Subject: Static eliminator bar for our laminar flow benches

We build clean benches for electronics assembly. Our customers lose parts to static charge, so we want to offer an ionizer bar that hangs under the hood and neutralises the work with ions of both signs. We expect to fit 3,000 a year. Our target is a works cost of 85 euros each.

The hood's frame has a flat rail with M4 tapped holes 580 mm apart, and this pattern repeats every 700 mm. Keep the bar under 660 mm long, 45 mm wide and 450 g. It may stand 85 mm off the rail, emitter points included. The only supply is a 24 V DC adapter with an earth wire. Its plug is a latching two-row, four-contact type at 4.2 mm pitch. Up to six bars must run in a line from one adapter, fed from either end, at no more than 5 W each.

At 300 mm, in the hood's airflow of 0.3 m/s, a charge of 1,000 V should fall to 100 V within 3 seconds. Our technicians must be able to set the balance with a screwdriver and change a worn emitter point with the bar in place. They wipe the points monthly with isopropyl alcohol.

A fingertip must not reach a live point, and a touched point may pass no more than 0.15 mA. If either polarity fails, the bar must show it and stop within a second, because a one-sided bar charges the product.

The bar hangs in clean air at 10 to 40 °C and 5 to 70% humidity, so it must not shed particles. Any plastic on the outside must be flame class V-0. People will pull on it: allow 100 N at the middle, away from the rail, and a 50 N sideways knock on whatever guards a point.

The designer's answer:

**What the brief comes down to**

The bar must make several kilovolts of each sign from 24 V, keep them away from fingers and from its own low-voltage circuits, and still let a technician pull out a needle. I aim for about 7 kV at each needle. Mechanically it is a beam on two M4 screws 580 mm apart, with 50 N at each end when someone pulls at the middle.

**Making 7 kV and spreading it along the bar**

1. *Four tungsten needles, 100 and 200 mm each side of the middle.* The hood's air carries the ions, so the bar needs no gas fitting.

2. *Two high-voltage modules, each between two needles.* One central module would need four high-voltage leads, each with a sealed joint at its needle. With a module at each pair, all four needle sockets solder straight to a module board. The 200 mm gap between the pairs leaves about 185 mm of full-width board for the drives.

3. *One polarity per module, with crossed feeds.* If each module fed only its own pair, one half of the bench would get positive ions and the other half negative. Each module therefore feeds its own outer needle and, through a 3 mm silicone cable rated 20 kV, the other module's inner one. The signs alternate along the bar.

4. *A four-stage multiplier behind a small transformer.* The positive output is set at 8.2 kV; the negative one is adjustable from 6.9 to 9.5 kV. Three stages would put 9.5 / 3 = 3.2 kV on each, above the 3 kV parts I want to use. Four give 2.4 kV. The transformer is a 1:20 winding on a stock EFD15 core, 8 mm tall.

5. *100 megohms in series with each needle.* At the highest setting a touched needle passes 9.5 kV / 100 MΩ = 95 µA. In use the resistor drops about 1 kV, which leaves 7 kV at the tip.

**Keeping high voltage out of the air**

6. *Each multiplier is cast in polyurethane in an open ABS case, 114 x 24 x 16 mm.* The resin covers the ladder, resistors, cable joints and socket backs, with 1.7 mm over the transformer. Only the needles, their spring clips and the sockets' open ends remain in air, inside insulating bushes and shrouds. One case serves both polarities, so there is one tool.

7. *PVC bushes join the modules to the nose.* A 10 mm barrel fills the space from nose to case. A 7 mm shank with two flats passes through a keyed hole into the resin, so unscrewing a shroud cannot turn the bush.

**Changing a needle without taking the bar down**

8. *A 1.5 mm needle, 26 mm long, pushed into a clip.* A set screw would need access to live metal. The clip is a bought four-finger part in a turned brass socket. The needle stops on the cone at the end of the socket's bore, which fixes the tip height.

9. *A PVC shroud guards each tip and holds the chassis.* Its M7 x 1 thread passes through the nose and engages the bush by 5 mm, so five turns free it. With it off, the needle stands 9.5 mm out of the nose for pliers.

10. *The tip lies 3.5 mm inside a 6.8 mm mouth.* A fingertip of 4 mm radius sinks in by 4 − √(4² − 3.4²) = 1.9 mm.

**A clean, light housing**

11. *Extruded ABS V0, 36 x 58 mm, with a 1.5 mm wall.* Aluminium loses on mass: 265 mm² x 556 mm x 2.7 g/cm³ is 400 g for the housing alone. It would also put earthed metal close round the needles. Moulding needs a tool over half a metre long, which the cost target does not favour at 3,000 a year.

12. *No vents.* The skin is about 0.096 m². At 3.7 W and 8 W/m²K it warms by some 5 K.

13. *The driver board slides in like a drawer.* Its back edge runs in a groove and its front edge on a rail. A 0.7 mm gap behind it takes up the extrusion's scatter.

14. *The modules hang in bays of the board.* The needle axis then lies 5 mm above the board, which centres the 10 mm high power sockets on the bar. Standing on the board, the modules would put the sockets 1.4 mm off centre.

15. *One end cap fits both ends.* With the sockets centred, the cap is symmetric and needs one tool, which the cost target calls for. Its tab has a 4.5 x 9 mm slot for the M4 screw, and its screw heads are sunk 0.2 mm below the mounting face.

**Strength under a 100 N pull**

16. *Housing.* At the inner needle holes the moment is 50 N x 190 mm = 9,500 N·mm. If only nose and back wall carry it, 56.5 mm apart, the nose takes 168 N on 8.5 mm² beside the 8 mm hole: 20 MPa, about half of what ABS stands.

17. *Cap.* With the screw at the far end of its slot, 50 N x 10.5 mm on the tab's 9 x 5 mm solid strip gives 14 MPa. The housing's back wall presses on two bosses in the cap, which take the direct pull: 25 N x 8 mm / 24 mm³ = 8 MPa each. The overlap is only 8 mm long, so any tilt in the joint adds to this and also loads the small screws.

**How each piece is made**

- Housing: extruded, sawn, then drilled. It needs one constant section and an even wall.
- End cap, bush, shroud, potting case: injection moulded, with at least 0.6° draft on the main walls that lie along the draw. The bush needs an unscrewing core; the shroud's outside thread forms in the split mould.
- Socket: turned from brass bar, knurled and nickel plated.
- Needle: cut from ground tungsten rod, both ends ground, point polished.
- Boards: 1.6 mm FR4, etched, routed and soldered.
- Potting: poured, degassed and cured under 60 °C to spare the ABS.
- Bought: clips, transformers, power sockets, lamps, spacers, trimmer, cable and eight 2.2 x 6.5 mm tapping screws.

**Order of assembly**

1. Press a clip into each socket and the socket into its bush.
2. Solder the transformer to the multiplier, lay it in its case, glue in two bushes and solder the socket tails.
3. Fit power sockets, lamps and trimmer to the driver board; screw on both modules from below.
4. Solder in the drive leads and high-voltage cables, tie the cables down, then pot.
5. Run and test the chassis in the open.
6. Slide it into the housing until lamps and trimmer meet their openings.
7. Screw on both caps with their tabs in one plane.
8. Push in the needles and screw on the shrouds, which clamp the chassis to the nose.
9. Set the balance and measure the decay.

**Check against the brief**

- Length: met, 600 mm of 660.
- Width and stand-off: met, 40 mm of 45 and 73 mm of 85 including shrouds.
- Mass: met, 378 g of 450 with wires.
- M4 holes at 580 mm: met, with 2.5 mm of adjustment each way at each slot.
- Plug and feed from either end: met; the same socket sits at both ends.
- Six bars at 5 W each: to be tested. I estimate 3.7 W, so six draw 6 x 3.7 / 24 = 0.93 A through 9 A contacts.
- Decay within 3 s: to be tested, above all in the 700 − 2 x 200 = 300 mm gap between the needles of neighbouring bars.
- Balance from outside: access met, through a 3.2 mm opening; range to be tested.
- Needle change in place: met; five turns free the shroud and leave 9.5 mm of needle for the pliers.
- Monthly wipe with isopropyl alcohol: access met, with the shroud off; its effect on the PVC and ABS is to be tested.
- Fingertip: met with the shrouds on for a rigid 4 mm radius, 1.6 mm to spare; a soft fingertip pressed in is to be tested. Nothing cuts the supply when a shroud is off, so the bar must be unplugged first. That leaves the need open: a cut-off must be added, or the buyer asked whether unplugging will do.
- Touch current: met by calculation, 95 µA at the highest setting. With the voltage feedback lost it is 4 x 3 kV x 1.06 / 100 MΩ = 127 µA, under the 150 allowed if the resistor is no more than 15% low.
- Failed polarity: to be tested. Each polarity has a lamp, and a cut-out should stop both drives after about half a second.
- Temperature and humidity: to be tested.
- Particles: to be tested. There is no fan or vent, but the lamp and trimmer openings and the gaps round the power sockets are unsealed.
- V-0: specified for housing and caps; to be confirmed for their ABS grade at 1.5 mm thickness, for the PVC grade of the shrouds and for the bought power sockets.
- 100 N pull: to be tested. The stresses above leave out the peaks at holes and corners, and neither the cap's end wall behind the tab nor the tilt in its joint with the housing is calculated. All three must be worked out before release.
- 50 N knock: to be tested. If the shroud's thread root takes it alone, 50 N x 14.5 mm at the bush's face gives 44 MPa, close to PVC's 50, and the thread's notch, left out here, can take it past. The shoulder on the nose should relieve it; unless a calculation of its share shows enough relief, the thread must become thicker.
- 85 euros: not costed. The extrusion, the shared cap and case tools and the stock parts serve it.

One trade-off remains. The potted modules are joined by their cables and must be replaced as a pair. One fault stays open. If the voltage feedback is lost, I estimate that a stage may run up to 6% over its parts' rating until the cut-out acts. The drive must be limited to 3 kV a stage, or higher-rated parts fitted.



design.py (build123d, millimetres) builds the pieces and their assembly, and ends with product, the parts list, where each made piece names the folder of its shop programs. Its other words: bodies: what moves as one, the first standing still; joins: how the copies of a body hold; joints: a tree, each at 0 in the pose drawn; after: joints that move first; holds_by: the pair that keeps a setting, or hand, or load; flexible: thin and springy; order: each copy with the way it comes from, and how far; show: about six seconds of the product at work; stands: false if it is held, hung or bolted down; mounted: what a wall, door or bench holds; comes_out: pulls right out; in_place: wound, tied or threaded where it sits; yearly: how many are made in a year; spec: the ratings, loads, sizes and flows of such a product; harnesses: wires and cables with their ends, holds and runs, cut to length.

FILE: design.py
"""DC ionizer bar, 24 V in, about 7 kV of each sign on four tungsten needles.
x runs along the bar from its middle, y from the nose to the back."""
from math import radians, tan

from build123d import *


# Housing
LENGTH, DEPTH, THICK = 556, 58, 36
NOSE, SLOPE, BLEND_R, CORNER_R = 15.5, 20, 30, 2
WALL, INNER_R = 1.5, 0.8
RIB, RIB_R, LIP, GROOVE_PLAY, RAIL_Y = 1.2, 0.4, 3, 0.6, 13.5  # the board's groove and rail
PAIR_X, PAIR_PITCH = 150, 100
LAMPS, TRIMMER, OPENING_D = [(-25, 48), (15, 48)], (-61, 26), 3.2
NOSE_HOLE_D = 8  # a shroud's thread floats 0.5 each way in it

# Thread-forming screws ST2.2 x 6.5, for caps and modules
SCREW_D, SCREW_L, HEAD_D, HEAD_H, PILOT_D, SCREW_HOLE = 2.2, 6.5, 4.2, 1.8, 1.75, 2.4

# End cap
CAP_L, CAP_WALL, CAP_GAP, CAP_R, DRAFT = 10, 2, 0.25, 1.5, 0.6
TAB_L, TAB_T, TAB_R, EDGE_R = 20, 5, 2.5, 0.6
SLOT_L, SLOT_W = 9, 4.5  # ISO 273 clearance for M4
POCKET_L, POCKET_W, POCKET_H, SEAT_W = 16, 35, 2.8, 9  # coring behind the tab, solid under the M4 washer
PORT_Y, PORT_W, PORT_H = 27, 11.4, 23  # clears a Mini-Fit 2x2 plug, 4.2 pitch, and its lifted latch
WINDOWS = [(10.6, 14), (4.5, 17)]  # the port's floor closes round the header and lets its peg pass
BOSS_W, BOSS_H, BOSS_PITCH, SCREW_IN, HEAD_HOLE = 4.8, 5.5, 23, 6, 4.8

# Emitter: z runs outward from the nose
SHROUD_D, SHROUD_TOP, MOUTH_D = 9.5, 13, 6.8
THROAT_D, THROAT_Z, NECK_D, PLAY = 5.8, 3, 3.4, 0.1
THREAD_D, THREAD_P, THREAD_L = 7, 1, 6.5  # ISO M7, five turns in the bush
BUSH_D, BUSH_L, BUSH_BORE_L, SHANK_D, SHANK_AF, SHANK_L = 10, 8.5, 5.5, 7, 6.2, 5.5
FUNNEL_D, FUNNEL_L, PASSAGE_D, PASSAGE_L = 3.4, 1.3, 1.9, 2
NEEDLE_D, NEEDLE_L, POINT_L, TIP_R, TIP_RECESS = 1.5, 26, 2.5, 0.05, 3.5
SOCKET_D, SOCKET_L, SOCKET_GRIP, TAIL_D, TAIL_L = 3.8, 9, 0.05, 1.2, 6
GUIDE_D, LEAD_IN, DRILL_POINT = 1.6, 0.25, 118
CLIP_D, CLIP_GRIP, CLIP_L, CLIP_T, CLIP_BAND, CLIP_FREE_D, CLIP_RIM_D = 2.5, 0.04, 4, 0.1, 1.2, 1.2, 3.2

# Driver board, from cap to cap. Its gaps to the back wall and the ports take up the housing's scatter and shrinkage
BOARD_W, BOARD_T, BOARD_DROP, BOARD_GAP, BOARD_R, BOARD_LEAD_IN = 44, 1.6, 5, 0.7, 1, 4
TIE_X, TIE_Y, TIE_SPAN, TIE_HOLE = 40, 21, 7, 3
LED_D, LED_H, LED_PITCH, LEAD_D, LEAD_HOLE, LEAD_OUT = 3, 5.2, 2.54, 0.6, 0.9, 1
SPACER_D, SPACER_H = 5, 15.5
TRIM_L, TRIM_W, TRIM_H, SHAFT_D, SHAFT_L, ROTOR_D, TRIM_TURN = 11, 10, 5, 5, 15.5, 3, 235
TRIM_LEGS, TRIM_LEG, TRIM_HOLE = [(-5, -2.5), (5, 0), (-5, 2.5)], (0.3, 1), 1.3

# Power socket: right-angle Mini-Fit Jr 2x2 header; x = 0 is its mouth. Pin 1 is +24 V, 2 is 0 V, 4 is earth
HEADER_L, HEADER_W, HEADER_H, HEADER_PITCH, HEADER_PIN = 12.8, 9.6, 10, 4.2, 1.07
CAVITY_W, CAVITY_L, CONTACT_L, LATCH_W, LATCH_H, LATCH_BACK = 3.8, 9.6, 7, 3.4, 1.4, 4.5
PEG_D, PEG_BACK, HEADER_ROWS, HEADER_HOLE = 3, 6.6, (13.9, 19.4), 1.8

# High-voltage module: four stages of 2 kV, less 1 kV across a needle's resistor. Ladder, divider, resistors, bus joints
# and both sockets lie in one block of resin. x runs toward the bar's end, z rises from the case's underside
CASE_L, CASE_W, CASE_H, CASE_WALL, CASE_R = 114, 24, 16, 1.2, 2
EAR_D, EAR_PITCH = 5.2, 122
LEDGE_H, LEDGE_W, LEDGE_T, LEDGE_PITCH, FREEBOARD = 3, 2.5, 1, 66, 0.5
LADDER_L, LADDER_W, NOTCH_L, NOTCH_W = 110, 20, 9.5, 7
STAGES, FIRST_RUNG, RUNG_PITCH, RUNG_Y, CAPACITOR_OFF, DIVIDER_Y = 4, 2, 4.15, -2, 5.3, 7.3
LIMITER_AT, FOOT_AT, DRIVE_AT, DRIVE_PITCH, DRIVE_D, BUS_X, BUS_D = (45, 6.3), (-24, 6.5), (-27, 2.5), 4, 2.6, 40, 3
ROOMS = {"SMA": (3, 6.5, 2.5), "1808": (5.7, 2.3, 1.7), "2512": (7.2, 3.4, 1.3), "4020": (11.1, 5.3, 1.3), "0805": (1.4, 2.9, 0.9)}
COIL_X, CORE_W, CORE_H, COIL_W, COIL_H, COIL_ROWS, COIL_PITCH = -14, 15, 4.65, 10, 8, 13.75, 11.25  # EFD15

END_X = LENGTH / 2 + CAP_WALL
AXIS_Z = THICK / 2 + CAP_WALL
BOARD_TOP = AXIS_Z - BOARD_DROP
BOARD_L = 2 * (END_X - CAP_L - BOARD_GAP)
BOARD_Y = DEPTH - WALL - BOARD_GAP - BOARD_W / 2
MODULE_Y = WALL + BUSH_L + CASE_W / 2
EMITTER_X = [side * PAIR_X + k * PAIR_PITCH / 2 for side in (-1, 1) for k in (-1, 1)]
EARS = [(side * PAIR_X + k * EAR_PITCH / 2, MODULE_Y) for side in (-1, 1) for k in (-1, 1)]
TIE_HOLES = [(side * TIE_X, TIE_Y + k * TIE_SPAN / 2) for side in (-1, 1) for k in (-1, 1)]
CAP_SCREWS = [(side * (END_X - SCREW_IN), k * BOSS_PITCH / 2) for side in (-1, 1) for k in (-1, 1)]
SOCKET_MOUTH = -WALL - BUSH_BORE_L - PASSAGE_L - CLIP_T
NEEDLE_FOOT = SHROUD_TOP - TIP_RECESS - NEEDLE_L
DRILL_CONE = 1 / tan(radians(DRILL_POINT / 2))
GUIDE_L = SOCKET_MOUTH - NEEDLE_FOOT - ((GUIDE_D - NEEDLE_D) / 2 + LEAD_IN) * DRILL_CONE
LADDER_Z = CASE_WALL + LEDGE_H
SOCKET_Z = LADDER_Z + BOARD_T + TAIL_D / 2
EAR_H = CASE_H - SOCKET_Z + BOARD_DROP
DIODES = [(FIRST_RUNG + k * RUNG_PITCH, RUNG_Y) for k in range(2 * STAGES)]
CAPACITORS = [(x - RUNG_PITCH / 2, y - (-1) ** k * CAPACITOR_OFF) for k, (x, y) in enumerate(DIODES)]
DIVIDER = [(x, DIVIDER_Y) for x, _ in CAPACITORS[1::2]]
LIMITERS = [(way * LIMITER_AT[0], LIMITER_AT[1]) for way in (1, -1)]
BACK = DEPTH + CAP_WALL
TAPER = tan(radians(DRAFT))
UP = (Align.CENTER, Align.CENTER, Align.MIN)
DOWN = (Align.CENTER, Align.CENTER, Align.MAX)


def profile(grow, corner, back=None):
    """The bar's tapered outline, grown all round."""
    rise = (THICK - NOSE) / 2 / SLOPE
    mitre = grow * ((1 + rise**2) ** 0.5 - rise)
    knee = SLOPE - grow + (grow - mitre) / rise
    half = [(-grow, NOSE / 2 + mitre), (knee, THICK / 2 + grow), (back or DEPTH + grow, THICK / 2 + grow)]
    with BuildSketch() as sketch:
        Polygon(*[(y, -z) for y, z in half], *half[::-1], align=None)
        for pair, radius in ((1, BLEND_R), (0, corner), (-1, corner)):
            fillet(sketch.vertices().group_by(Axis.X)[pair], radius)
    return sketch.sketch


def make_housing():
    """The board's back edge runs in a groove and its front edge lies on a rail; the nose is free for the bushes."""
    groove, underside = BOARD_T + GROOVE_PLAY, -BOARD_DROP - BOARD_T
    outside, inside = profile(0, CORNER_R), profile(-WALL, INNER_R)
    with BuildPart() as housing:
        with BuildSketch(Plane.YZ):
            add(outside)
            add(inside, mode=Mode.SUBTRACT)
            with Locations((RAIL_Y, underside)):
                RectangleRounded(RIB, THICK / 2, RIB_R, align=(Align.CENTER, Align.MAX))
            with Locations((DEPTH - WALL - (LIP - RIB) / 2, underside + groove / 2)), GridLocations(0, groove + RIB, 1, 2):
                RectangleRounded(LIP + RIB, RIB, RIB_R)
            add(outside, mode=Mode.INTERSECT)
        extrude(amount=LENGTH / 2, both=True)
        with BuildSketch(Plane.XZ), Locations([(x, 0) for x in EMITTER_X]):
            Circle(NOSE_HOLE_D / 2)
        extrude(amount=-WALL, mode=Mode.SUBTRACT)
        with BuildSketch(Plane.XZ.offset(-DEPTH)), Locations(CAP_SCREWS):
            Circle(SCREW_HOLE / 2)
        extrude(amount=WALL, mode=Mode.SUBTRACT)
        with BuildSketch(Plane.XY), Locations(*LAMPS, TRIMMER):
            Circle(OPENING_D / 2)
        extrude(amount=THICK, mode=Mode.SUBTRACT)
    return housing.part


def back_openings():
    """What opens to the cap's back: the tab's slot and pockets, and two screw holes that sink the heads under the mounting face."""
    with BuildPart() as openings:
        with BuildSketch(Plane.XZ.offset(-BACK)), Locations((TAB_L / 2, 0)):
            SlotOverall(SLOT_L + 2 * TAB_T * TAPER, SLOT_W + 2 * TAB_T * TAPER)
        extrude(amount=TAB_T, taper=DRAFT)
        with BuildSketch(Plane.XZ.offset(-BACK)), Locations((TAB_L / 2, 0)):
            RectangleRounded(POCKET_L, POCKET_W, CAP_R)
            Rectangle(POCKET_L, SEAT_W, mode=Mode.SUBTRACT)
        extrude(amount=POCKET_H, taper=2 * DRAFT)
        for d, depth in ((HEAD_HOLE, CAP_WALL), (PILOT_D, CAP_WALL + WALL + BOSS_H)):
            with BuildSketch(Plane.XZ.offset(-BACK)), Locations((-SCREW_IN, 0)), GridLocations(0, BOSS_PITCH, 1, 2):
                Circle(d / 2)
            extrude(amount=depth)
    return openings.part


def cap_body():
    """The cap's outside: its end face is x = 0, and its back is one flat mounting face."""
    rim, end = profile(CAP_WALL, CAP_R), profile(CAP_WALL - CAP_L * TAPER, CAP_R, BACK)
    root, tip = (AXIS_Z - (CAP_L + x) * TAPER for x in (-CAP_WALL, TAB_L))
    with BuildPart() as tab:
        with BuildSketch(Plane.XZ.offset(-BACK)) as plan:
            Polygon((-CAP_WALL, -root), (TAB_L, -tip), (TAB_L, tip), (-CAP_WALL, root), align=None)
            fillet(plan.vertices().group_by(Axis.X)[-1], TAB_R)
        extrude(amount=TAB_T)
        fillet(tab.edges().group_by(Axis.Y)[-1].sort_by(Axis.X)[1:], CAP_R)
        split(bisect_by=Plane((0, BACK - TAB_T, 0), z_dir=(-TAPER, 1, 0)))
        fillet(tab.faces().sort_by(Axis.Y)[0].edges().sort_by(Axis.X)[1:], EDGE_R)
    with BuildPart() as body:
        for x, outline in ((-CAP_L, rim), (0, end)):
            with BuildSketch(Plane.YZ.offset(x)):
                add(outline)
        loft(ruled=True)
        fillet(body.edges().group_by(Axis.X)[-1], EDGE_R)
        add(tab.part)
    return body.part


def cap_recess():
    """The room for the housing's end, less the two screw bosses and the wall round the port."""
    floor = profile(CAP_GAP, CORNER_R)
    with BuildPart() as recess:
        with BuildSketch(Plane.YZ.offset(-CAP_WALL)):
            add(floor)
        with BuildSketch(Plane.YZ.offset(-CAP_L)):
            offset(floor, (CAP_L - CAP_WALL) * TAPER)
        loft(ruled=True)
        with BuildSketch(Plane.YZ.offset(-CAP_WALL)):
            with Locations((PORT_Y, 0)):
                RectangleRounded(PORT_W + 2 * WALL, PORT_H + 2 * WALL, INNER_R + WALL)
            with Locations((DEPTH - WALL - BOSS_H / 2, 0)), GridLocations(0, BOSS_PITCH, 1, 2):
                RectangleRounded(BOSS_H, BOSS_W, RIB_R)
        extrude(amount=CAP_WALL - CAP_L, taper=DRAFT, mode=Mode.SUBTRACT)
    return recess.part


def make_end_cap():
    body, hollows = cap_body(), [cap_recess(), back_openings()]
    with BuildPart() as cap:
        add(body)
        add(hollows, mode=Mode.SUBTRACT)
        for width, height, depth in ((PORT_W, PORT_H, CAP_L - WALL), *[(*window, CAP_L) for window in WINDOWS]):
            with BuildSketch(Plane.YZ), Locations((PORT_Y, 0)):
                RectangleRounded(width, height, EDGE_R)
            extrude(amount=-depth, taper=DRAFT, mode=Mode.SUBTRACT)
    return cap.part


def make_screw():
    with BuildPart() as screw:
        Cylinder(SCREW_D / 2, SCREW_L - PILOT_D, align=DOWN)
        with Locations((0, 0, -SCREW_L)):
            Cone(2 * PLAY, SCREW_D / 2, PILOT_D, align=UP)
        Cylinder(HEAD_D / 2, HEAD_H, align=UP)
        fillet(screw.edges().sort_by(Axis.Z)[-1], INNER_R)
        with Locations((0, 0, HEAD_H)), PolarLocations(0, 2, angular_range=180):
            Box(SCREW_D, SCREW_D / 4, HEAD_H / 2, align=DOWN, mode=Mode.SUBTRACT)
    return screw.part


def shank_section(play=0):
    """Round with two flats, which key a bush in its mould, in the case and in the resin."""
    with BuildSketch() as section:
        Circle((SHANK_D + play) / 2)
        Rectangle(2 * SHANK_D, SHANK_AF + play, mode=Mode.INTERSECT)
    return section.sketch


def make_bush():
    """Its face bears on the inside of the nose, its shoulder on the case. A funnel leads the needle to the socket."""
    shoulder, floor, shank = Plane.XY.offset(-WALL - BUSH_L), -WALL - BUSH_BORE_L, shank_section()
    with BuildPart() as bush:
        with BuildSketch(shoulder):
            Circle(BUSH_D / 2)
        extrude(amount=BUSH_L, taper=DRAFT)
        with BuildSketch(shoulder):
            add(shank)
        extrude(amount=-SHANK_L, taper=DRAFT)
        CounterBoreHole(PASSAGE_D / 2, THREAD_D / 2, -floor)
        with Locations((0, 0, floor)):
            Cone(PASSAGE_D / 2, FUNNEL_D / 2, FUNNEL_L, align=DOWN, mode=Mode.SUBTRACT)
        with Locations((0, 0, floor - PASSAGE_L)):
            Cylinder((SOCKET_D - SOCKET_GRIP) / 2, SOCKET_L, align=DOWN, mode=Mode.SUBTRACT)
    return bush.part


def make_shroud():
    """It screws through the nose into its bush, and its shoulder clamps the nose between them."""
    with BuildPart() as shroud:
        with BuildSketch(Plane.XZ):
            Polygon((NECK_D / 2, -THREAD_L), (THREAD_D / 2, -THREAD_L), (THREAD_D / 2, 0), (SHROUD_D / 2, 0), (SHROUD_D / 2, SHROUD_TOP),
                    (MOUTH_D / 2, SHROUD_TOP), (THROAT_D / 2, THROAT_Z), (NECK_D / 2 + THREAD_L * TAPER, 0), align=None)
        revolve(axis=Axis.Z)
        fillet(shroud.edges().group_by(Axis.Z)[-1].sort_by(SortBy.RADIUS)[-1], EDGE_R)
        chamfer(shroud.edges().group_by(Axis.Z)[0].sort_by(SortBy.RADIUS)[-1], EDGE_R)
    return shroud.part


def socket_blank():
    """The socket's outside, with its solder tail; its mouth is z = 0."""
    with BuildPart() as blank:
        Cylinder(SOCKET_D / 2, SOCKET_L, align=DOWN)  # its knurl is drawn plain
        chamfer(blank.edges().filter_by(GeomType.CIRCLE), LEAD_IN)
        Cylinder(TAIL_D / 2, SOCKET_L + TAIL_L, align=DOWN)
    return blank.part


def make_socket():
    """The needle stops on the cone at the end of its bore."""
    blank = socket_blank()
    with BuildPart() as socket:
        add(blank)
        with BuildSketch(Plane.XZ):
            for r, depth in ((CLIP_D / 2, CLIP_L), (GUIDE_D / 2, GUIDE_L)):
                Polygon((0, 0), (0, -depth - r * DRILL_CONE), (r, -depth), (r, 0), align=None)
        revolve(axis=Axis.Z, mode=Mode.SUBTRACT)
        chamfer(socket.edges().group_by(Axis.Z)[-1].sort_by(SortBy.RADIUS)[0], PLAY)
    return socket.part


def make_finger_clip():
    """Its rim stops on the socket's mouth. Four fingers, drawn free: the needle spreads them."""
    outer, throat = (CLIP_D + CLIP_GRIP) / 2, CLIP_FREE_D / 2
    with BuildPart() as clip:
        with BuildSketch(Plane.XZ):
            Polygon((outer, 0), (CLIP_RIM_D / 2, 0), (CLIP_RIM_D / 2, CLIP_T), (outer - CLIP_T, CLIP_T), (outer - CLIP_T, -CLIP_BAND),
                    (throat, -CLIP_L), (throat + CLIP_T, -CLIP_L), (outer, -CLIP_BAND), align=None)
        revolve(axis=Axis.Z)
        with Locations((0, 0, -CLIP_BAND)), PolarLocations(0, 2, angular_range=180):
            Box(2 * CLIP_D, 2 * CLIP_T, CLIP_L, align=DOWN, mode=Mode.SUBTRACT)
    return clip.part


def make_needle():
    with BuildPart() as needle:
        Cylinder(NEEDLE_D / 2, NEEDLE_L - POINT_L, align=UP)
        chamfer(needle.edges().sort_by(Axis.Z)[0], LEAD_IN)
        with Locations((0, 0, NEEDLE_L)):
            Cone(NEEDLE_D / 2, TIP_R, POINT_L, align=DOWN)  # polishing rounds the tip to TIP_R
    return needle.part


def make_driver_board():
    """A bay for each module, and at each end a tongue that carries the power socket into the cap."""
    with BuildPart() as board:
        with BuildSketch() as plan:
            with Locations((0, BOARD_Y)):
                Rectangle(BOARD_L, BOARD_W)
            chamfer(plan.vertices(), BOARD_LEAD_IN)
            with Locations((0, PORT_Y)):
                Rectangle(2 * (END_X - PEG_BACK + PEG_D), HEADER_W)
            with Locations((0, MODULE_Y)), GridLocations(2 * PAIR_X, 0, 2, 1):
                Rectangle(CASE_L + BOARD_GAP, CASE_W + BOARD_GAP, mode=Mode.SUBTRACT)
            fillet(plan.vertices(), BOARD_R)
        extrude(amount=BOARD_T)
        with Locations(EARS):
            Hole(SCREW_HOLE / 2)
        with Locations(TIE_HOLES):
            Hole(TIE_HOLE / 2)
        with Locations(LAMPS), GridLocations(LED_PITCH, 0, 2, 1):
            Hole(LEAD_HOLE / 2)
        with Locations(TRIMMER), Locations(TRIM_LEGS):
            Hole(TRIM_HOLE / 2)
        with Locations((0, PORT_Y)), PolarLocations(END_X, 2):
            with Locations((-PEG_BACK, 0)):
                Hole(PEG_D / 2)
            with Locations([(-back, 0) for back in HEADER_ROWS]), GridLocations(0, HEADER_PITCH, 1, 2):
                Hole(HEADER_HOLE / 2)
    return board.part


def make_power_socket():
    # The keying chamfers of its cavities are left out
    rearward = (Align.MAX, Align.CENTER, Align.CENTER)
    with BuildPart() as socket:
        with Locations((0, 0, HEADER_H / 2)):
            Box(HEADER_L, HEADER_W, HEADER_H, align=rearward)
        for back, level in zip(HEADER_ROWS, ((HEADER_H - HEADER_PITCH) / 2, (HEADER_H + HEADER_PITCH) / 2)):
            with Locations((0, 0, level)), GridLocations(0, HEADER_PITCH, 1, 2):
                Box(CAVITY_L, CAVITY_W, CAVITY_W, align=rearward, mode=Mode.SUBTRACT)
                with Locations((CONTACT_L - CAVITY_L, 0)):
                    Box(back + HEADER_PIN / 2 + CONTACT_L - CAVITY_L, HEADER_PIN, HEADER_PIN, align=rearward)
                with Locations((-back, 0)):
                    Box(HEADER_PIN, HEADER_PIN, level + BOARD_T + LEAD_OUT, align=DOWN)
        with BuildSketch(Plane.XZ):
            Polygon((0, HEADER_H), (-LATCH_BACK, HEADER_H + LATCH_H), (-LATCH_BACK, HEADER_H), align=None)
        extrude(amount=LATCH_W / 2, both=True)
        with Locations((-PEG_BACK, 0)):
            Cylinder(PEG_D / 2 - PLAY, BOARD_T + LEAD_OUT, align=DOWN)
    return socket.part


def make_multiplier(side):
    """Its front corners are notched for the bushes."""
    with BuildPart() as board:
        with BuildSketch() as plan:
            Rectangle(LADDER_L, LADDER_W)
            with Locations((0, -LADDER_W / 2)), GridLocations(LADDER_L, 0, 2, 1):
                Rectangle(2 * NOTCH_L, 2 * NOTCH_W, mode=Mode.SUBTRACT)
            fillet(plan.vertices(), BOARD_R)
            with Locations((side * COIL_X, 0)), GridLocations(COIL_ROWS, COIL_PITCH, 2, 2):
                Circle(LEAD_HOLE / 2, mode=Mode.SUBTRACT)
        extrude(amount=BOARD_T)
    return board.part


def case_room(height):
    """The inside of the potting case up to a height, less the four ledges that carry the board."""
    inset = 2 * (CASE_WALL + CASE_H * TAPER)
    with BuildPart() as room:
        with BuildSketch(Plane.XY.offset(CASE_WALL)):
            RectangleRounded(CASE_L - inset, CASE_W - inset, INNER_R)
        extrude(amount=height - CASE_WALL, taper=-DRAFT)
        fillet(room.edges().group_by(Axis.Z)[0], EDGE_R)
        with Locations((0, 0, CASE_WALL)), GridLocations(LEDGE_PITCH, CASE_W - inset, 2, 2):
            Box(LEDGE_T, 2 * LEDGE_W, LEDGE_H, align=UP, mode=Mode.SUBTRACT)
    return room.part


def ear_cores():
    """The ears are hollow above their screws."""
    with BuildPart() as cores:
        with BuildSketch(Plane.XY.offset(CASE_H)), GridLocations(EAR_PITCH, 0, 2, 1):
            Circle(EAR_D / 2 - CASE_WALL)
        extrude(amount=SCREW_L - EAR_H, taper=DRAFT)
    return cores.part


def bush_seats(outward=CASE_WALL):
    """The two keyed holes through the case's front wall."""
    section = shank_section(PLAY)
    with BuildPart() as seats:
        with BuildSketch(Plane.XZ.offset(CASE_W / 2 + outward)), Locations((0, SOCKET_Z)), GridLocations(PAIR_PITCH, 0, 2, 1):
            add(section)
        extrude(amount=-outward - 2 * CASE_WALL)
    return seats.part


def make_potting_case():
    """It hangs in its bay by two ears, which are screwed to the driver board from below."""
    hollows = [case_room(CASE_H), ear_cores(), bush_seats()]
    with BuildPart() as case:
        with BuildSketch(Plane.XY.offset(CASE_H)):
            RectangleRounded(CASE_L, CASE_W, CASE_R)
        extrude(amount=-CASE_H, taper=DRAFT)
        fillet(case.edges().group_by(Axis.Z)[0], CASE_WALL)
        with BuildSketch(Plane.XY.offset(CASE_H)):
            Rectangle(EAR_PITCH, WALL)
        with BuildSketch(Plane.XY.offset(CASE_H)), GridLocations(EAR_PITCH, 0, 2, 1):
            Circle(EAR_D / 2)
        extrude(amount=-EAR_H, taper=DRAFT)
        add(hollows, mode=Mode.SUBTRACT)
        with GridLocations(EAR_PITCH, 0, 2, 1):
            Hole(PILOT_D / 2)
    return case.part


def make_potting(side):
    """The resin round all that lies in the case; the buses leave it at 45 degrees toward the middle of the bar."""
    room, board, transformer = case_room(CASE_H - FREEBOARD), make_multiplier(side), make_transformer()
    emitter = [make_bush(), Pos(0, 0, SOCKET_MOUTH) * socket_blank()]
    with BuildPart() as potting:
        add(room)
        with Locations((0, 0, LADDER_Z)):
            add(board, mode=Mode.SUBTRACT)
        with Locations((0, 0, LADDER_Z + BOARD_T)):
            with Locations((side * COIL_X, 0)):
                add(transformer, mode=Mode.SUBTRACT)
            for places, size in zip((DIODES, CAPACITORS, DIVIDER, LIMITERS, [FOOT_AT]), ROOMS.values()):
                with Locations([(side * x, y) for x, y in places]):
                    Box(*size, align=UP, mode=Mode.SUBTRACT)
            with Locations((side * DRIVE_AT[0], DRIVE_AT[1])):  # one room for the drive lead's four wires, which the resin grips
                Box(DRIVE_D, 3 * DRIVE_PITCH + DRIVE_D / 2, CASE_H, align=UP, mode=Mode.SUBTRACT)
            with GridLocations(2 * BUS_X, 0, 2, 1):
                Cylinder(BUS_D / 2 + PLAY, 2 * CASE_H, rotation=(0, -45 * side, 0), align=UP, mode=Mode.SUBTRACT)
        with Locations(Pos(0, -MODULE_Y, SOCKET_Z) * Rot(90, 0, 0)), GridLocations(PAIR_PITCH, 0, 2, 1):
            for piece in emitter:
                add(piece, mode=Mode.SUBTRACT)
    return potting.part


def make_transformer():
    rail_h = (COIL_H - CORE_H) / 2
    with BuildPart() as transformer:
        with GridLocations(COIL_ROWS, 0, 2, 1):
            Box(4 * LEAD_D, CORE_W, rail_h, align=UP)
        with Locations((0, 0, rail_h)):
            Box(CORE_W, CORE_W, CORE_H, align=UP)
            Box(COIL_W, COIL_W, COIL_H - rail_h, align=UP)
        with GridLocations(COIL_ROWS, COIL_PITCH, 2, 2):
            Cylinder(LEAD_D / 2, BOARD_T + LEAD_OUT, align=DOWN)
    return transformer.part


def make_led():
    with BuildPart() as led:
        Cylinder(LED_D / 2, LED_H - LED_D / 2, align=UP)
        with Locations((0, 0, LED_H - LED_D / 2)):
            Sphere(LED_D / 2)
        Cylinder(LED_PITCH / 2 + LEAD_D, LED_D / 3, align=UP)
        with GridLocations(LED_PITCH, 0, 2, 1):
            Cylinder(LEAD_D / 2, SPACER_H + BOARD_T + LEAD_OUT, align=DOWN)
    return led.part


def make_spacer():
    with BuildPart() as spacer:
        Cylinder(SPACER_D / 2, SPACER_H, align=UP)
        with GridLocations(LED_PITCH, 0, 2, 1):
            Hole(LEAD_HOLE / 2)
    return spacer.part


def make_trimmer():
    with BuildPart() as trimmer:
        Box(TRIM_L, TRIM_W, TRIM_H, align=UP)
        Hole(ROTOR_D / 2)
        with Locations(TRIM_LEGS):
            Box(*TRIM_LEG, BOARD_T + LEAD_OUT, align=DOWN)
    return trimmer.part


def make_trimmer_shaft():
    with BuildPart() as shaft:
        Cylinder(ROTOR_D / 2 - PLAY, TRIM_H, align=UP)
        with Locations((0, 0, TRIM_H + SHAFT_L)):
            Cylinder(SHAFT_D / 2, SHAFT_L, align=DOWN)
            Box(SHAFT_D, SHAFT_D / 6, SHAFT_D / 3, align=DOWN, mode=Mode.SUBTRACT)
    return shaft.part


if __name__ == "__main__":
    cap, bush, shroud, socket, clip, needle = make_end_cap(), make_bush(), make_shroud(), make_socket(), make_finger_clip(), make_needle()
    case, transformer, screw = make_potting_case(), make_transformer(), make_screw()
    led, spacer, inlet = make_led(), make_spacer(), make_power_socket()
    emitters = [Pos(x, 0, AXIS_Z) * Rot(90, 0, 0) for x in EMITTER_X]
    modules = {side: Pos(side * PAIR_X, MODULE_Y, AXIS_Z - SOCKET_Z) for side in (-1, 1)}
    assembly = Compound(children=[
        Pos(0, 0, AXIS_Z) * make_housing(),  # Housing-1
        Pos(-END_X, 0, AXIS_Z) * Rot(0, 180, 0) * cap,  # End cap-1
        Pos(END_X, 0, AXIS_Z) * cap,  # End cap-2
        *[Pos(x, DEPTH, AXIS_Z + z) * Rot(-90, 0, 0) * screw for x, z in CAP_SCREWS],  # Cap screw
        *[at * bush for at in emitters],  # Bush
        *[at * shroud for at in emitters],  # Shroud
        *[at * Pos(0, 0, SOCKET_MOUTH) * socket for at in emitters],  # Socket
        *[at * Pos(0, 0, SOCKET_MOUTH) * clip for at in emitters],  # Finger clip
        *[at * Pos(0, 0, NEEDLE_FOOT) * needle for at in emitters],  # Needle
        Pos(0, 0, BOARD_TOP - BOARD_T) * make_driver_board(),  # Driver board-1
        *[Pos(0, PORT_Y, BOARD_TOP) * Rot(0, 0, turn) * Pos(END_X, 0) * inlet for turn in (180, 0)],  # Power socket
        modules[-1] * Pos(0, 0, LADDER_Z) * make_multiplier(-1),  # Positive multiplier-1
        modules[1] * Pos(0, 0, LADDER_Z) * make_multiplier(1),  # Negative multiplier-1
        *[at * case for at in modules.values()],  # Potting case
        modules[-1] * make_potting(-1),  # Positive potting-1
        modules[1] * make_potting(1),  # Negative potting-1
        *[at * Pos(side * COIL_X, 0, LADDER_Z + BOARD_T) * transformer for side, at in modules.items()],  # Transformer
        *[Pos(x, y, BOARD_TOP - BOARD_T) * Rot(180, 0, 0) * screw for x, y in EARS],  # Module screw
        *[Pos(x, y, BOARD_TOP) * spacer for x, y in LAMPS],  # Spacer
        *[Pos(x, y, BOARD_TOP + SPACER_H) * led for x, y in LAMPS],  # LED
        Pos(*TRIMMER, BOARD_TOP) * make_trimmer(),  # Trimmer-1
        Pos(*TRIMMER, BOARD_TOP) * make_trimmer_shaft(),  # Trimmer shaft-1
    ])

IVORY = "#d9d6c9 plastic"
TRIMMER_UNIT = "cermet trimmer potentiometer 10 mm, 100k linear, 0.33 W, with slotted shaft"
FOUR = (1, 2, 3, 4)
UNSCREW = 360 * THREAD_L / THREAD_P
MODULE_TOP = AXIS_Z - SOCKET_Z + CASE_H
CHANNELS = [(1, -1, "Positive"), (2, 1, "Negative")]
ABOVE, BELOW, FRONT, BEHIND = [0, 0, 1], [0, 0, -1], [0, -1, 0], [0, 1, 0]


def copies(name, numbers=FOUR):
    return [f"{name}-{n}" for n in numbers]


def put(names, way, travel=25):
    return {"put": names, "from": way, "travel": travel}


def channel_joins(n, sign):
    ladder, case, pair = f"{sign} multiplier-1", f"Potting case-{n}", (2 * n - 1, 2 * n)
    return [
        *[[part, ladder, "solder"] for part in (f"Transformer-{n}", *copies("Socket", pair))],
        *[[bush, case, "glue"] for bush in copies("Bush", pair)],  # seals the hole for the pour
        # The resin bonds to what it is poured round
        *[[f"{sign} potting-1", wetted, "glue"] for wetted in (ladder, case, *copies("Bush", pair), *copies("Socket", pair))],
        [f"Power socket-{n}", "Driver board-1", "solder"], [f"LED-{n}", "Driver board-1", "solder"]]


def channel_steps(n, sign):
    pair = (2 * n - 1, 2 * n)
    return [
        *[{"group": f"emitter {k}", "steps": [{"put": [f"Socket-{k}"]}, put([f"Finger clip-{k}"], FRONT), put([f"Bush-{k}"], FRONT)]}
          for k in pair],
        {"group": f"{sign} ladder", "steps": [{"put": [f"{sign} multiplier-1"]}, put([f"Transformer-{n}"], ABOVE)]},
        {"group": f"{sign} module", "steps": [
            {"put": [f"Potting case-{n}"]}, put([f"@{sign} ladder"], ABOVE), *[put([f"@emitter {k}"], FRONT) for k in pair]]}]


def drive_lead(n, sign):
    tag = sign[:3].upper()
    wires = ((f"SWITCH_{tag}", "yellow", 0.2), (f"RAIL_{tag}", "orange", 0.2), ("GND", "black", 0.01), (f"SENSE_{tag}", "blue", 0.001))
    return {"name": f"{sign} drive lead", "after": "Module screw-4",
            "ends": {"module": {"board": f"{sign} multiplier-1", "ref": "J1"}, "driver": {"board": "Driver board-1", "ref": f"J{n + 2}"}},
            "runs": [["module", 42, "driver"]],
            "wires": [[net, f"module.{pin}", f"driver.{pin}", f"AWG26 {colour}", amps] for pin, (net, colour, amps) in enumerate(wires, 1)]}


# Each module feeds its own outer needle and the other's inner one. The buses are soldered in before the resin is poured
BUSES = {
    "name": "High-voltage buses", "after": "Module screw-4",
    "ends": {f"{sign} {end}": {"board": f"{sign} multiplier-1", "ref": ref, "out": [-side, 0, 1]}
             for _, side, sign in CHANNELS for end, ref in (("out", "J2"), ("in", "J3"))},
    "holds": {sign: {"tie": "Driver board-1", "at": [side * TIE_X, TIE_Y, BOARD_TOP + BUS_D], "along": [1, 0, 0]} for _, side, sign in CHANNELS},
    "runs": [["Positive", 80.5, "Negative"],
             *[[f"{sign} in", 78, [-side * TRIMMER[0], RAIL_Y + BUS_D, AXIS_Z + BUS_D], sign] for _, side, sign in CHANNELS],
             *[[f"{sign} out", 159, *[[side * x, MODULE_Y - 2 * BUS_D, MODULE_TOP + BUS_D / 2] for x in (PAIR_X, EMITTER_X[2])], sign]
               for _, side, sign in CHANNELS]],
    "cables": [{"kind": "1x0.34 silicone high-voltage cable, 20 kV", "d": BUS_D, "from": f"{source} out", "to": f"{far} in",
                "cores": [[net, "1", "1", colour, 0.0001]]}
               for source, far, net, colour in (("Positive", "Negative", "HV_POS", "red"), ("Negative", "Positive", "HV_NEG", "white"))]}

product = {
    "name": "DC ionizer bar, 600 mm",
    "yearly": 3000,
    "pieces": {
        "Housing": {"folder": "housing", "material": "ABS V0", "finish": IVORY},
        "End cap": {"folder": "end_cap", "material": "ABS V0", "finish": IVORY},
        "Bush": {"folder": "bush", "material": "PVC", "finish": "#d3ceb6 plastic", "threads": [
            {"male": False, "d": THREAD_D, "pitch": THREAD_P, "from": [0, 0, -WALL], "to": [0, 0, -WALL - BUSH_BORE_L]}]},
        "Shroud": {"folder": "shroud", "material": "PVC", "finish": "#d3ceb6 plastic", "threads": [
            {"male": True, "d": THREAD_D, "pitch": THREAD_P, "from": [0, 0, -THREAD_L], "to": [0, 0, 0]}]},
        "Socket": {"folder": "socket", "material": "brass C360", "finish": "nickel"},
        "Needle": {"folder": "needle", "material": "tungsten", "finish": "steel"},  # bare polished tungsten
        **{name: {"folder": name.lower().replace(" ", "_"), "material": "FR4", "finish": "green plastic"}
           for name in ("Driver board", "Positive multiplier", "Negative multiplier")},
        "Potting case": {"folder": "potting_case", "material": "ABS V0", "finish": "black plastic"},
        **{f"{sign} potting": {"folder": f"{sign.lower()}_potting", "material": "cast polyurethane", "finish": "#4a3a28 plastic"}
           for *_, sign in CHANNELS},
        "Finger clip": {"bought": "four-finger contact clip with rim, for 1.5 mm pins", "material": "beryllium copper", "finish": "gold",
                        "grams": 0.02, "flexible": True},
        # A coil house winds the transformer to order on a stock core and sectioned bobbin
        "Transformer": {"bought": "EFD15 ferrite step-up transformer 1:20, 600 uH, 2.5 kV, 2 W", "finish": "dark grey plastic", "grams": 5},
        "Power socket": {"bought": "Mini-Fit Jr 2x2 right-angle header, 4.2 pitch, 9 A", "finish": "#b9b5a4 plastic", "grams": 1.8},
        "Cap screw": {"bought": "TAPPING 2.2x6.5"},
        "Module screw": {"bought": "TAPPING 2.2x6.5"},
        "LED": {"bought": "green 3 mm LED lamp, 2.1 V 20 mA, long leads", "finish": "#12401c plastic", "grams": 0.2},
        "Spacer": {"bought": "two-hole nylon spacer 5 x 15.5", "material": "PA6", "finish": "black plastic", "grams": 0.3},
        "Trimmer": {"bought": TRIMMER_UNIT, "finish": "black plastic", "grams": 1},
        "Trimmer shaft": {"bought": TRIMMER_UNIT, "finish": "white plastic", "grams": 0.4},
    },
    "bodies": {"bar": ["Housing-1"], "trimmer": ["Trimmer shaft-1"],
               **{f"{name.lower()} {n}": [f"{name}-{n}"] for name in ("Shroud", "Needle") for n in FOUR}},
    "joins": [
        *[join for n, _, sign in CHANNELS for join in channel_joins(n, sign)],
        *[[f"Socket-{n}", f"Bush-{n}", "press"] for n in FOUR],
        *[[f"Finger clip-{n}", f"Socket-{n}", "press"] for n in FOUR],
        ["Trimmer-1", "Driver board-1", "solder"]],
    "joints": [
        {"name": "balance", "type": "hinge", "on": "bar", "moves": "trimmer", "at": [*TRIMMER, BOARD_TOP], "axis": ABOVE,
         "range": [-TRIM_TURN / 2, TRIM_TURN / 2], "holds_by": ["Trimmer-1", "Trimmer shaft-1"]},
        *[{"name": f"unscrew {n}", "type": "screw", "on": "bar", "moves": f"shroud {n}", "at": [x, 0, AXIS_Z], "axis": FRONT,
           "pitch": THREAD_P, "range": [0, UNSCREW], "comes_out": True} for n, x in zip(FOUR, EMITTER_X)],
        *[{"name": f"pull {n}", "type": "slide", "on": "bar", "moves": f"needle {n}", "at": [x, 0, AXIS_Z], "axis": FRONT,
           "range": [0, -NEEDLE_FOOT], "after": {f"unscrew {n}": UNSCREW}, "comes_out": True,  # pliers need the shroud off
           "holds_by": [f"Finger clip-{n}", f"Needle-{n}"]} for n, x in zip(FOUR, EMITTER_X)]],
    "order": [
        *[step for n, _, sign in CHANNELS for step in channel_steps(n, sign)],
        {"group": "chassis", "steps": [  # it runs, and is tested, before it goes into the housing
            {"put": ["Driver board-1"]}, *[put(copies(name, (1, 2)), ABOVE) for name in ("Spacer", "LED", "Power socket")],
            put(["Trimmer-1", "Trimmer shaft-1"], ABOVE), *[put([f"@{sign} module"], ABOVE) for *_, sign in CHANNELS],
            put(copies("Module screw"), BELOW), *[{"put": [f"{sign} potting-1"], "in_place": "poured"} for *_, sign in CHANNELS]]},
        {"put": ["Housing-1"]}, put(["@chassis"], [1, 0, 0], LENGTH + CAP_L),
        *[put([f"End cap-{n}"], [side, 0, 0]) for n, side, _ in CHANNELS], put(copies("Cap screw"), BEHIND),
        put(copies("Needle"), FRONT), put(copies("Shroud"), FRONT)],  # screwed in with the lamps under their openings
    "harnesses": [BUSES, *[drive_lead(n, sign) for n, _, sign in CHANNELS]],
    "show": [{"move": {"unscrew 4": UNSCREW}, "seconds": 1}, {"move": {"pull 4": -NEEDLE_FOOT}, "seconds": 0.7},
             {"move": {"pull 4": 0}, "seconds": 0.7}, {"move": {"unscrew 4": 0}, "seconds": 1}, {"light": True, "seconds": 1},
             {"move": {"balance": 100}, "seconds": 1}, {"move": {"balance": -30}, "seconds": 1}],
    "stands": False,
    "mounted": copies("End cap", (1, 2)),
    "spec": {"size": [600, None, None], "grams": 378, "volts": 24, "watts": 3.7, "range_c": [10, 40],
             "loads": [{"on": "Power socket-2", "newtons": 60, "way": [-1, 0, 0]},  # plugging in four contacts
                       {"on": "Shroud-4", "newtons": 50, "way": BELOW, "at": [EMITTER_X[3], -SHROUD_TOP, AXIS_Z]},  # a knock
                       {"on": "Housing-1", "newtons": 100, "way": FRONT, "at": [0, 0, AXIS_Z]}],  # a hand pulling at the middle
             "mates": [[f"End cap-{n}", face, [side * (END_X + x), y, AXIS_Z], way]
                       for n, side, _ in CHANNELS
                       for face, x, y, way in (("screw slot 4.5", TAB_L / 2, BACK, BEHIND), ("Mini-Fit 2x2 port", 0, PORT_Y, [side, 0, 0]))]},
}
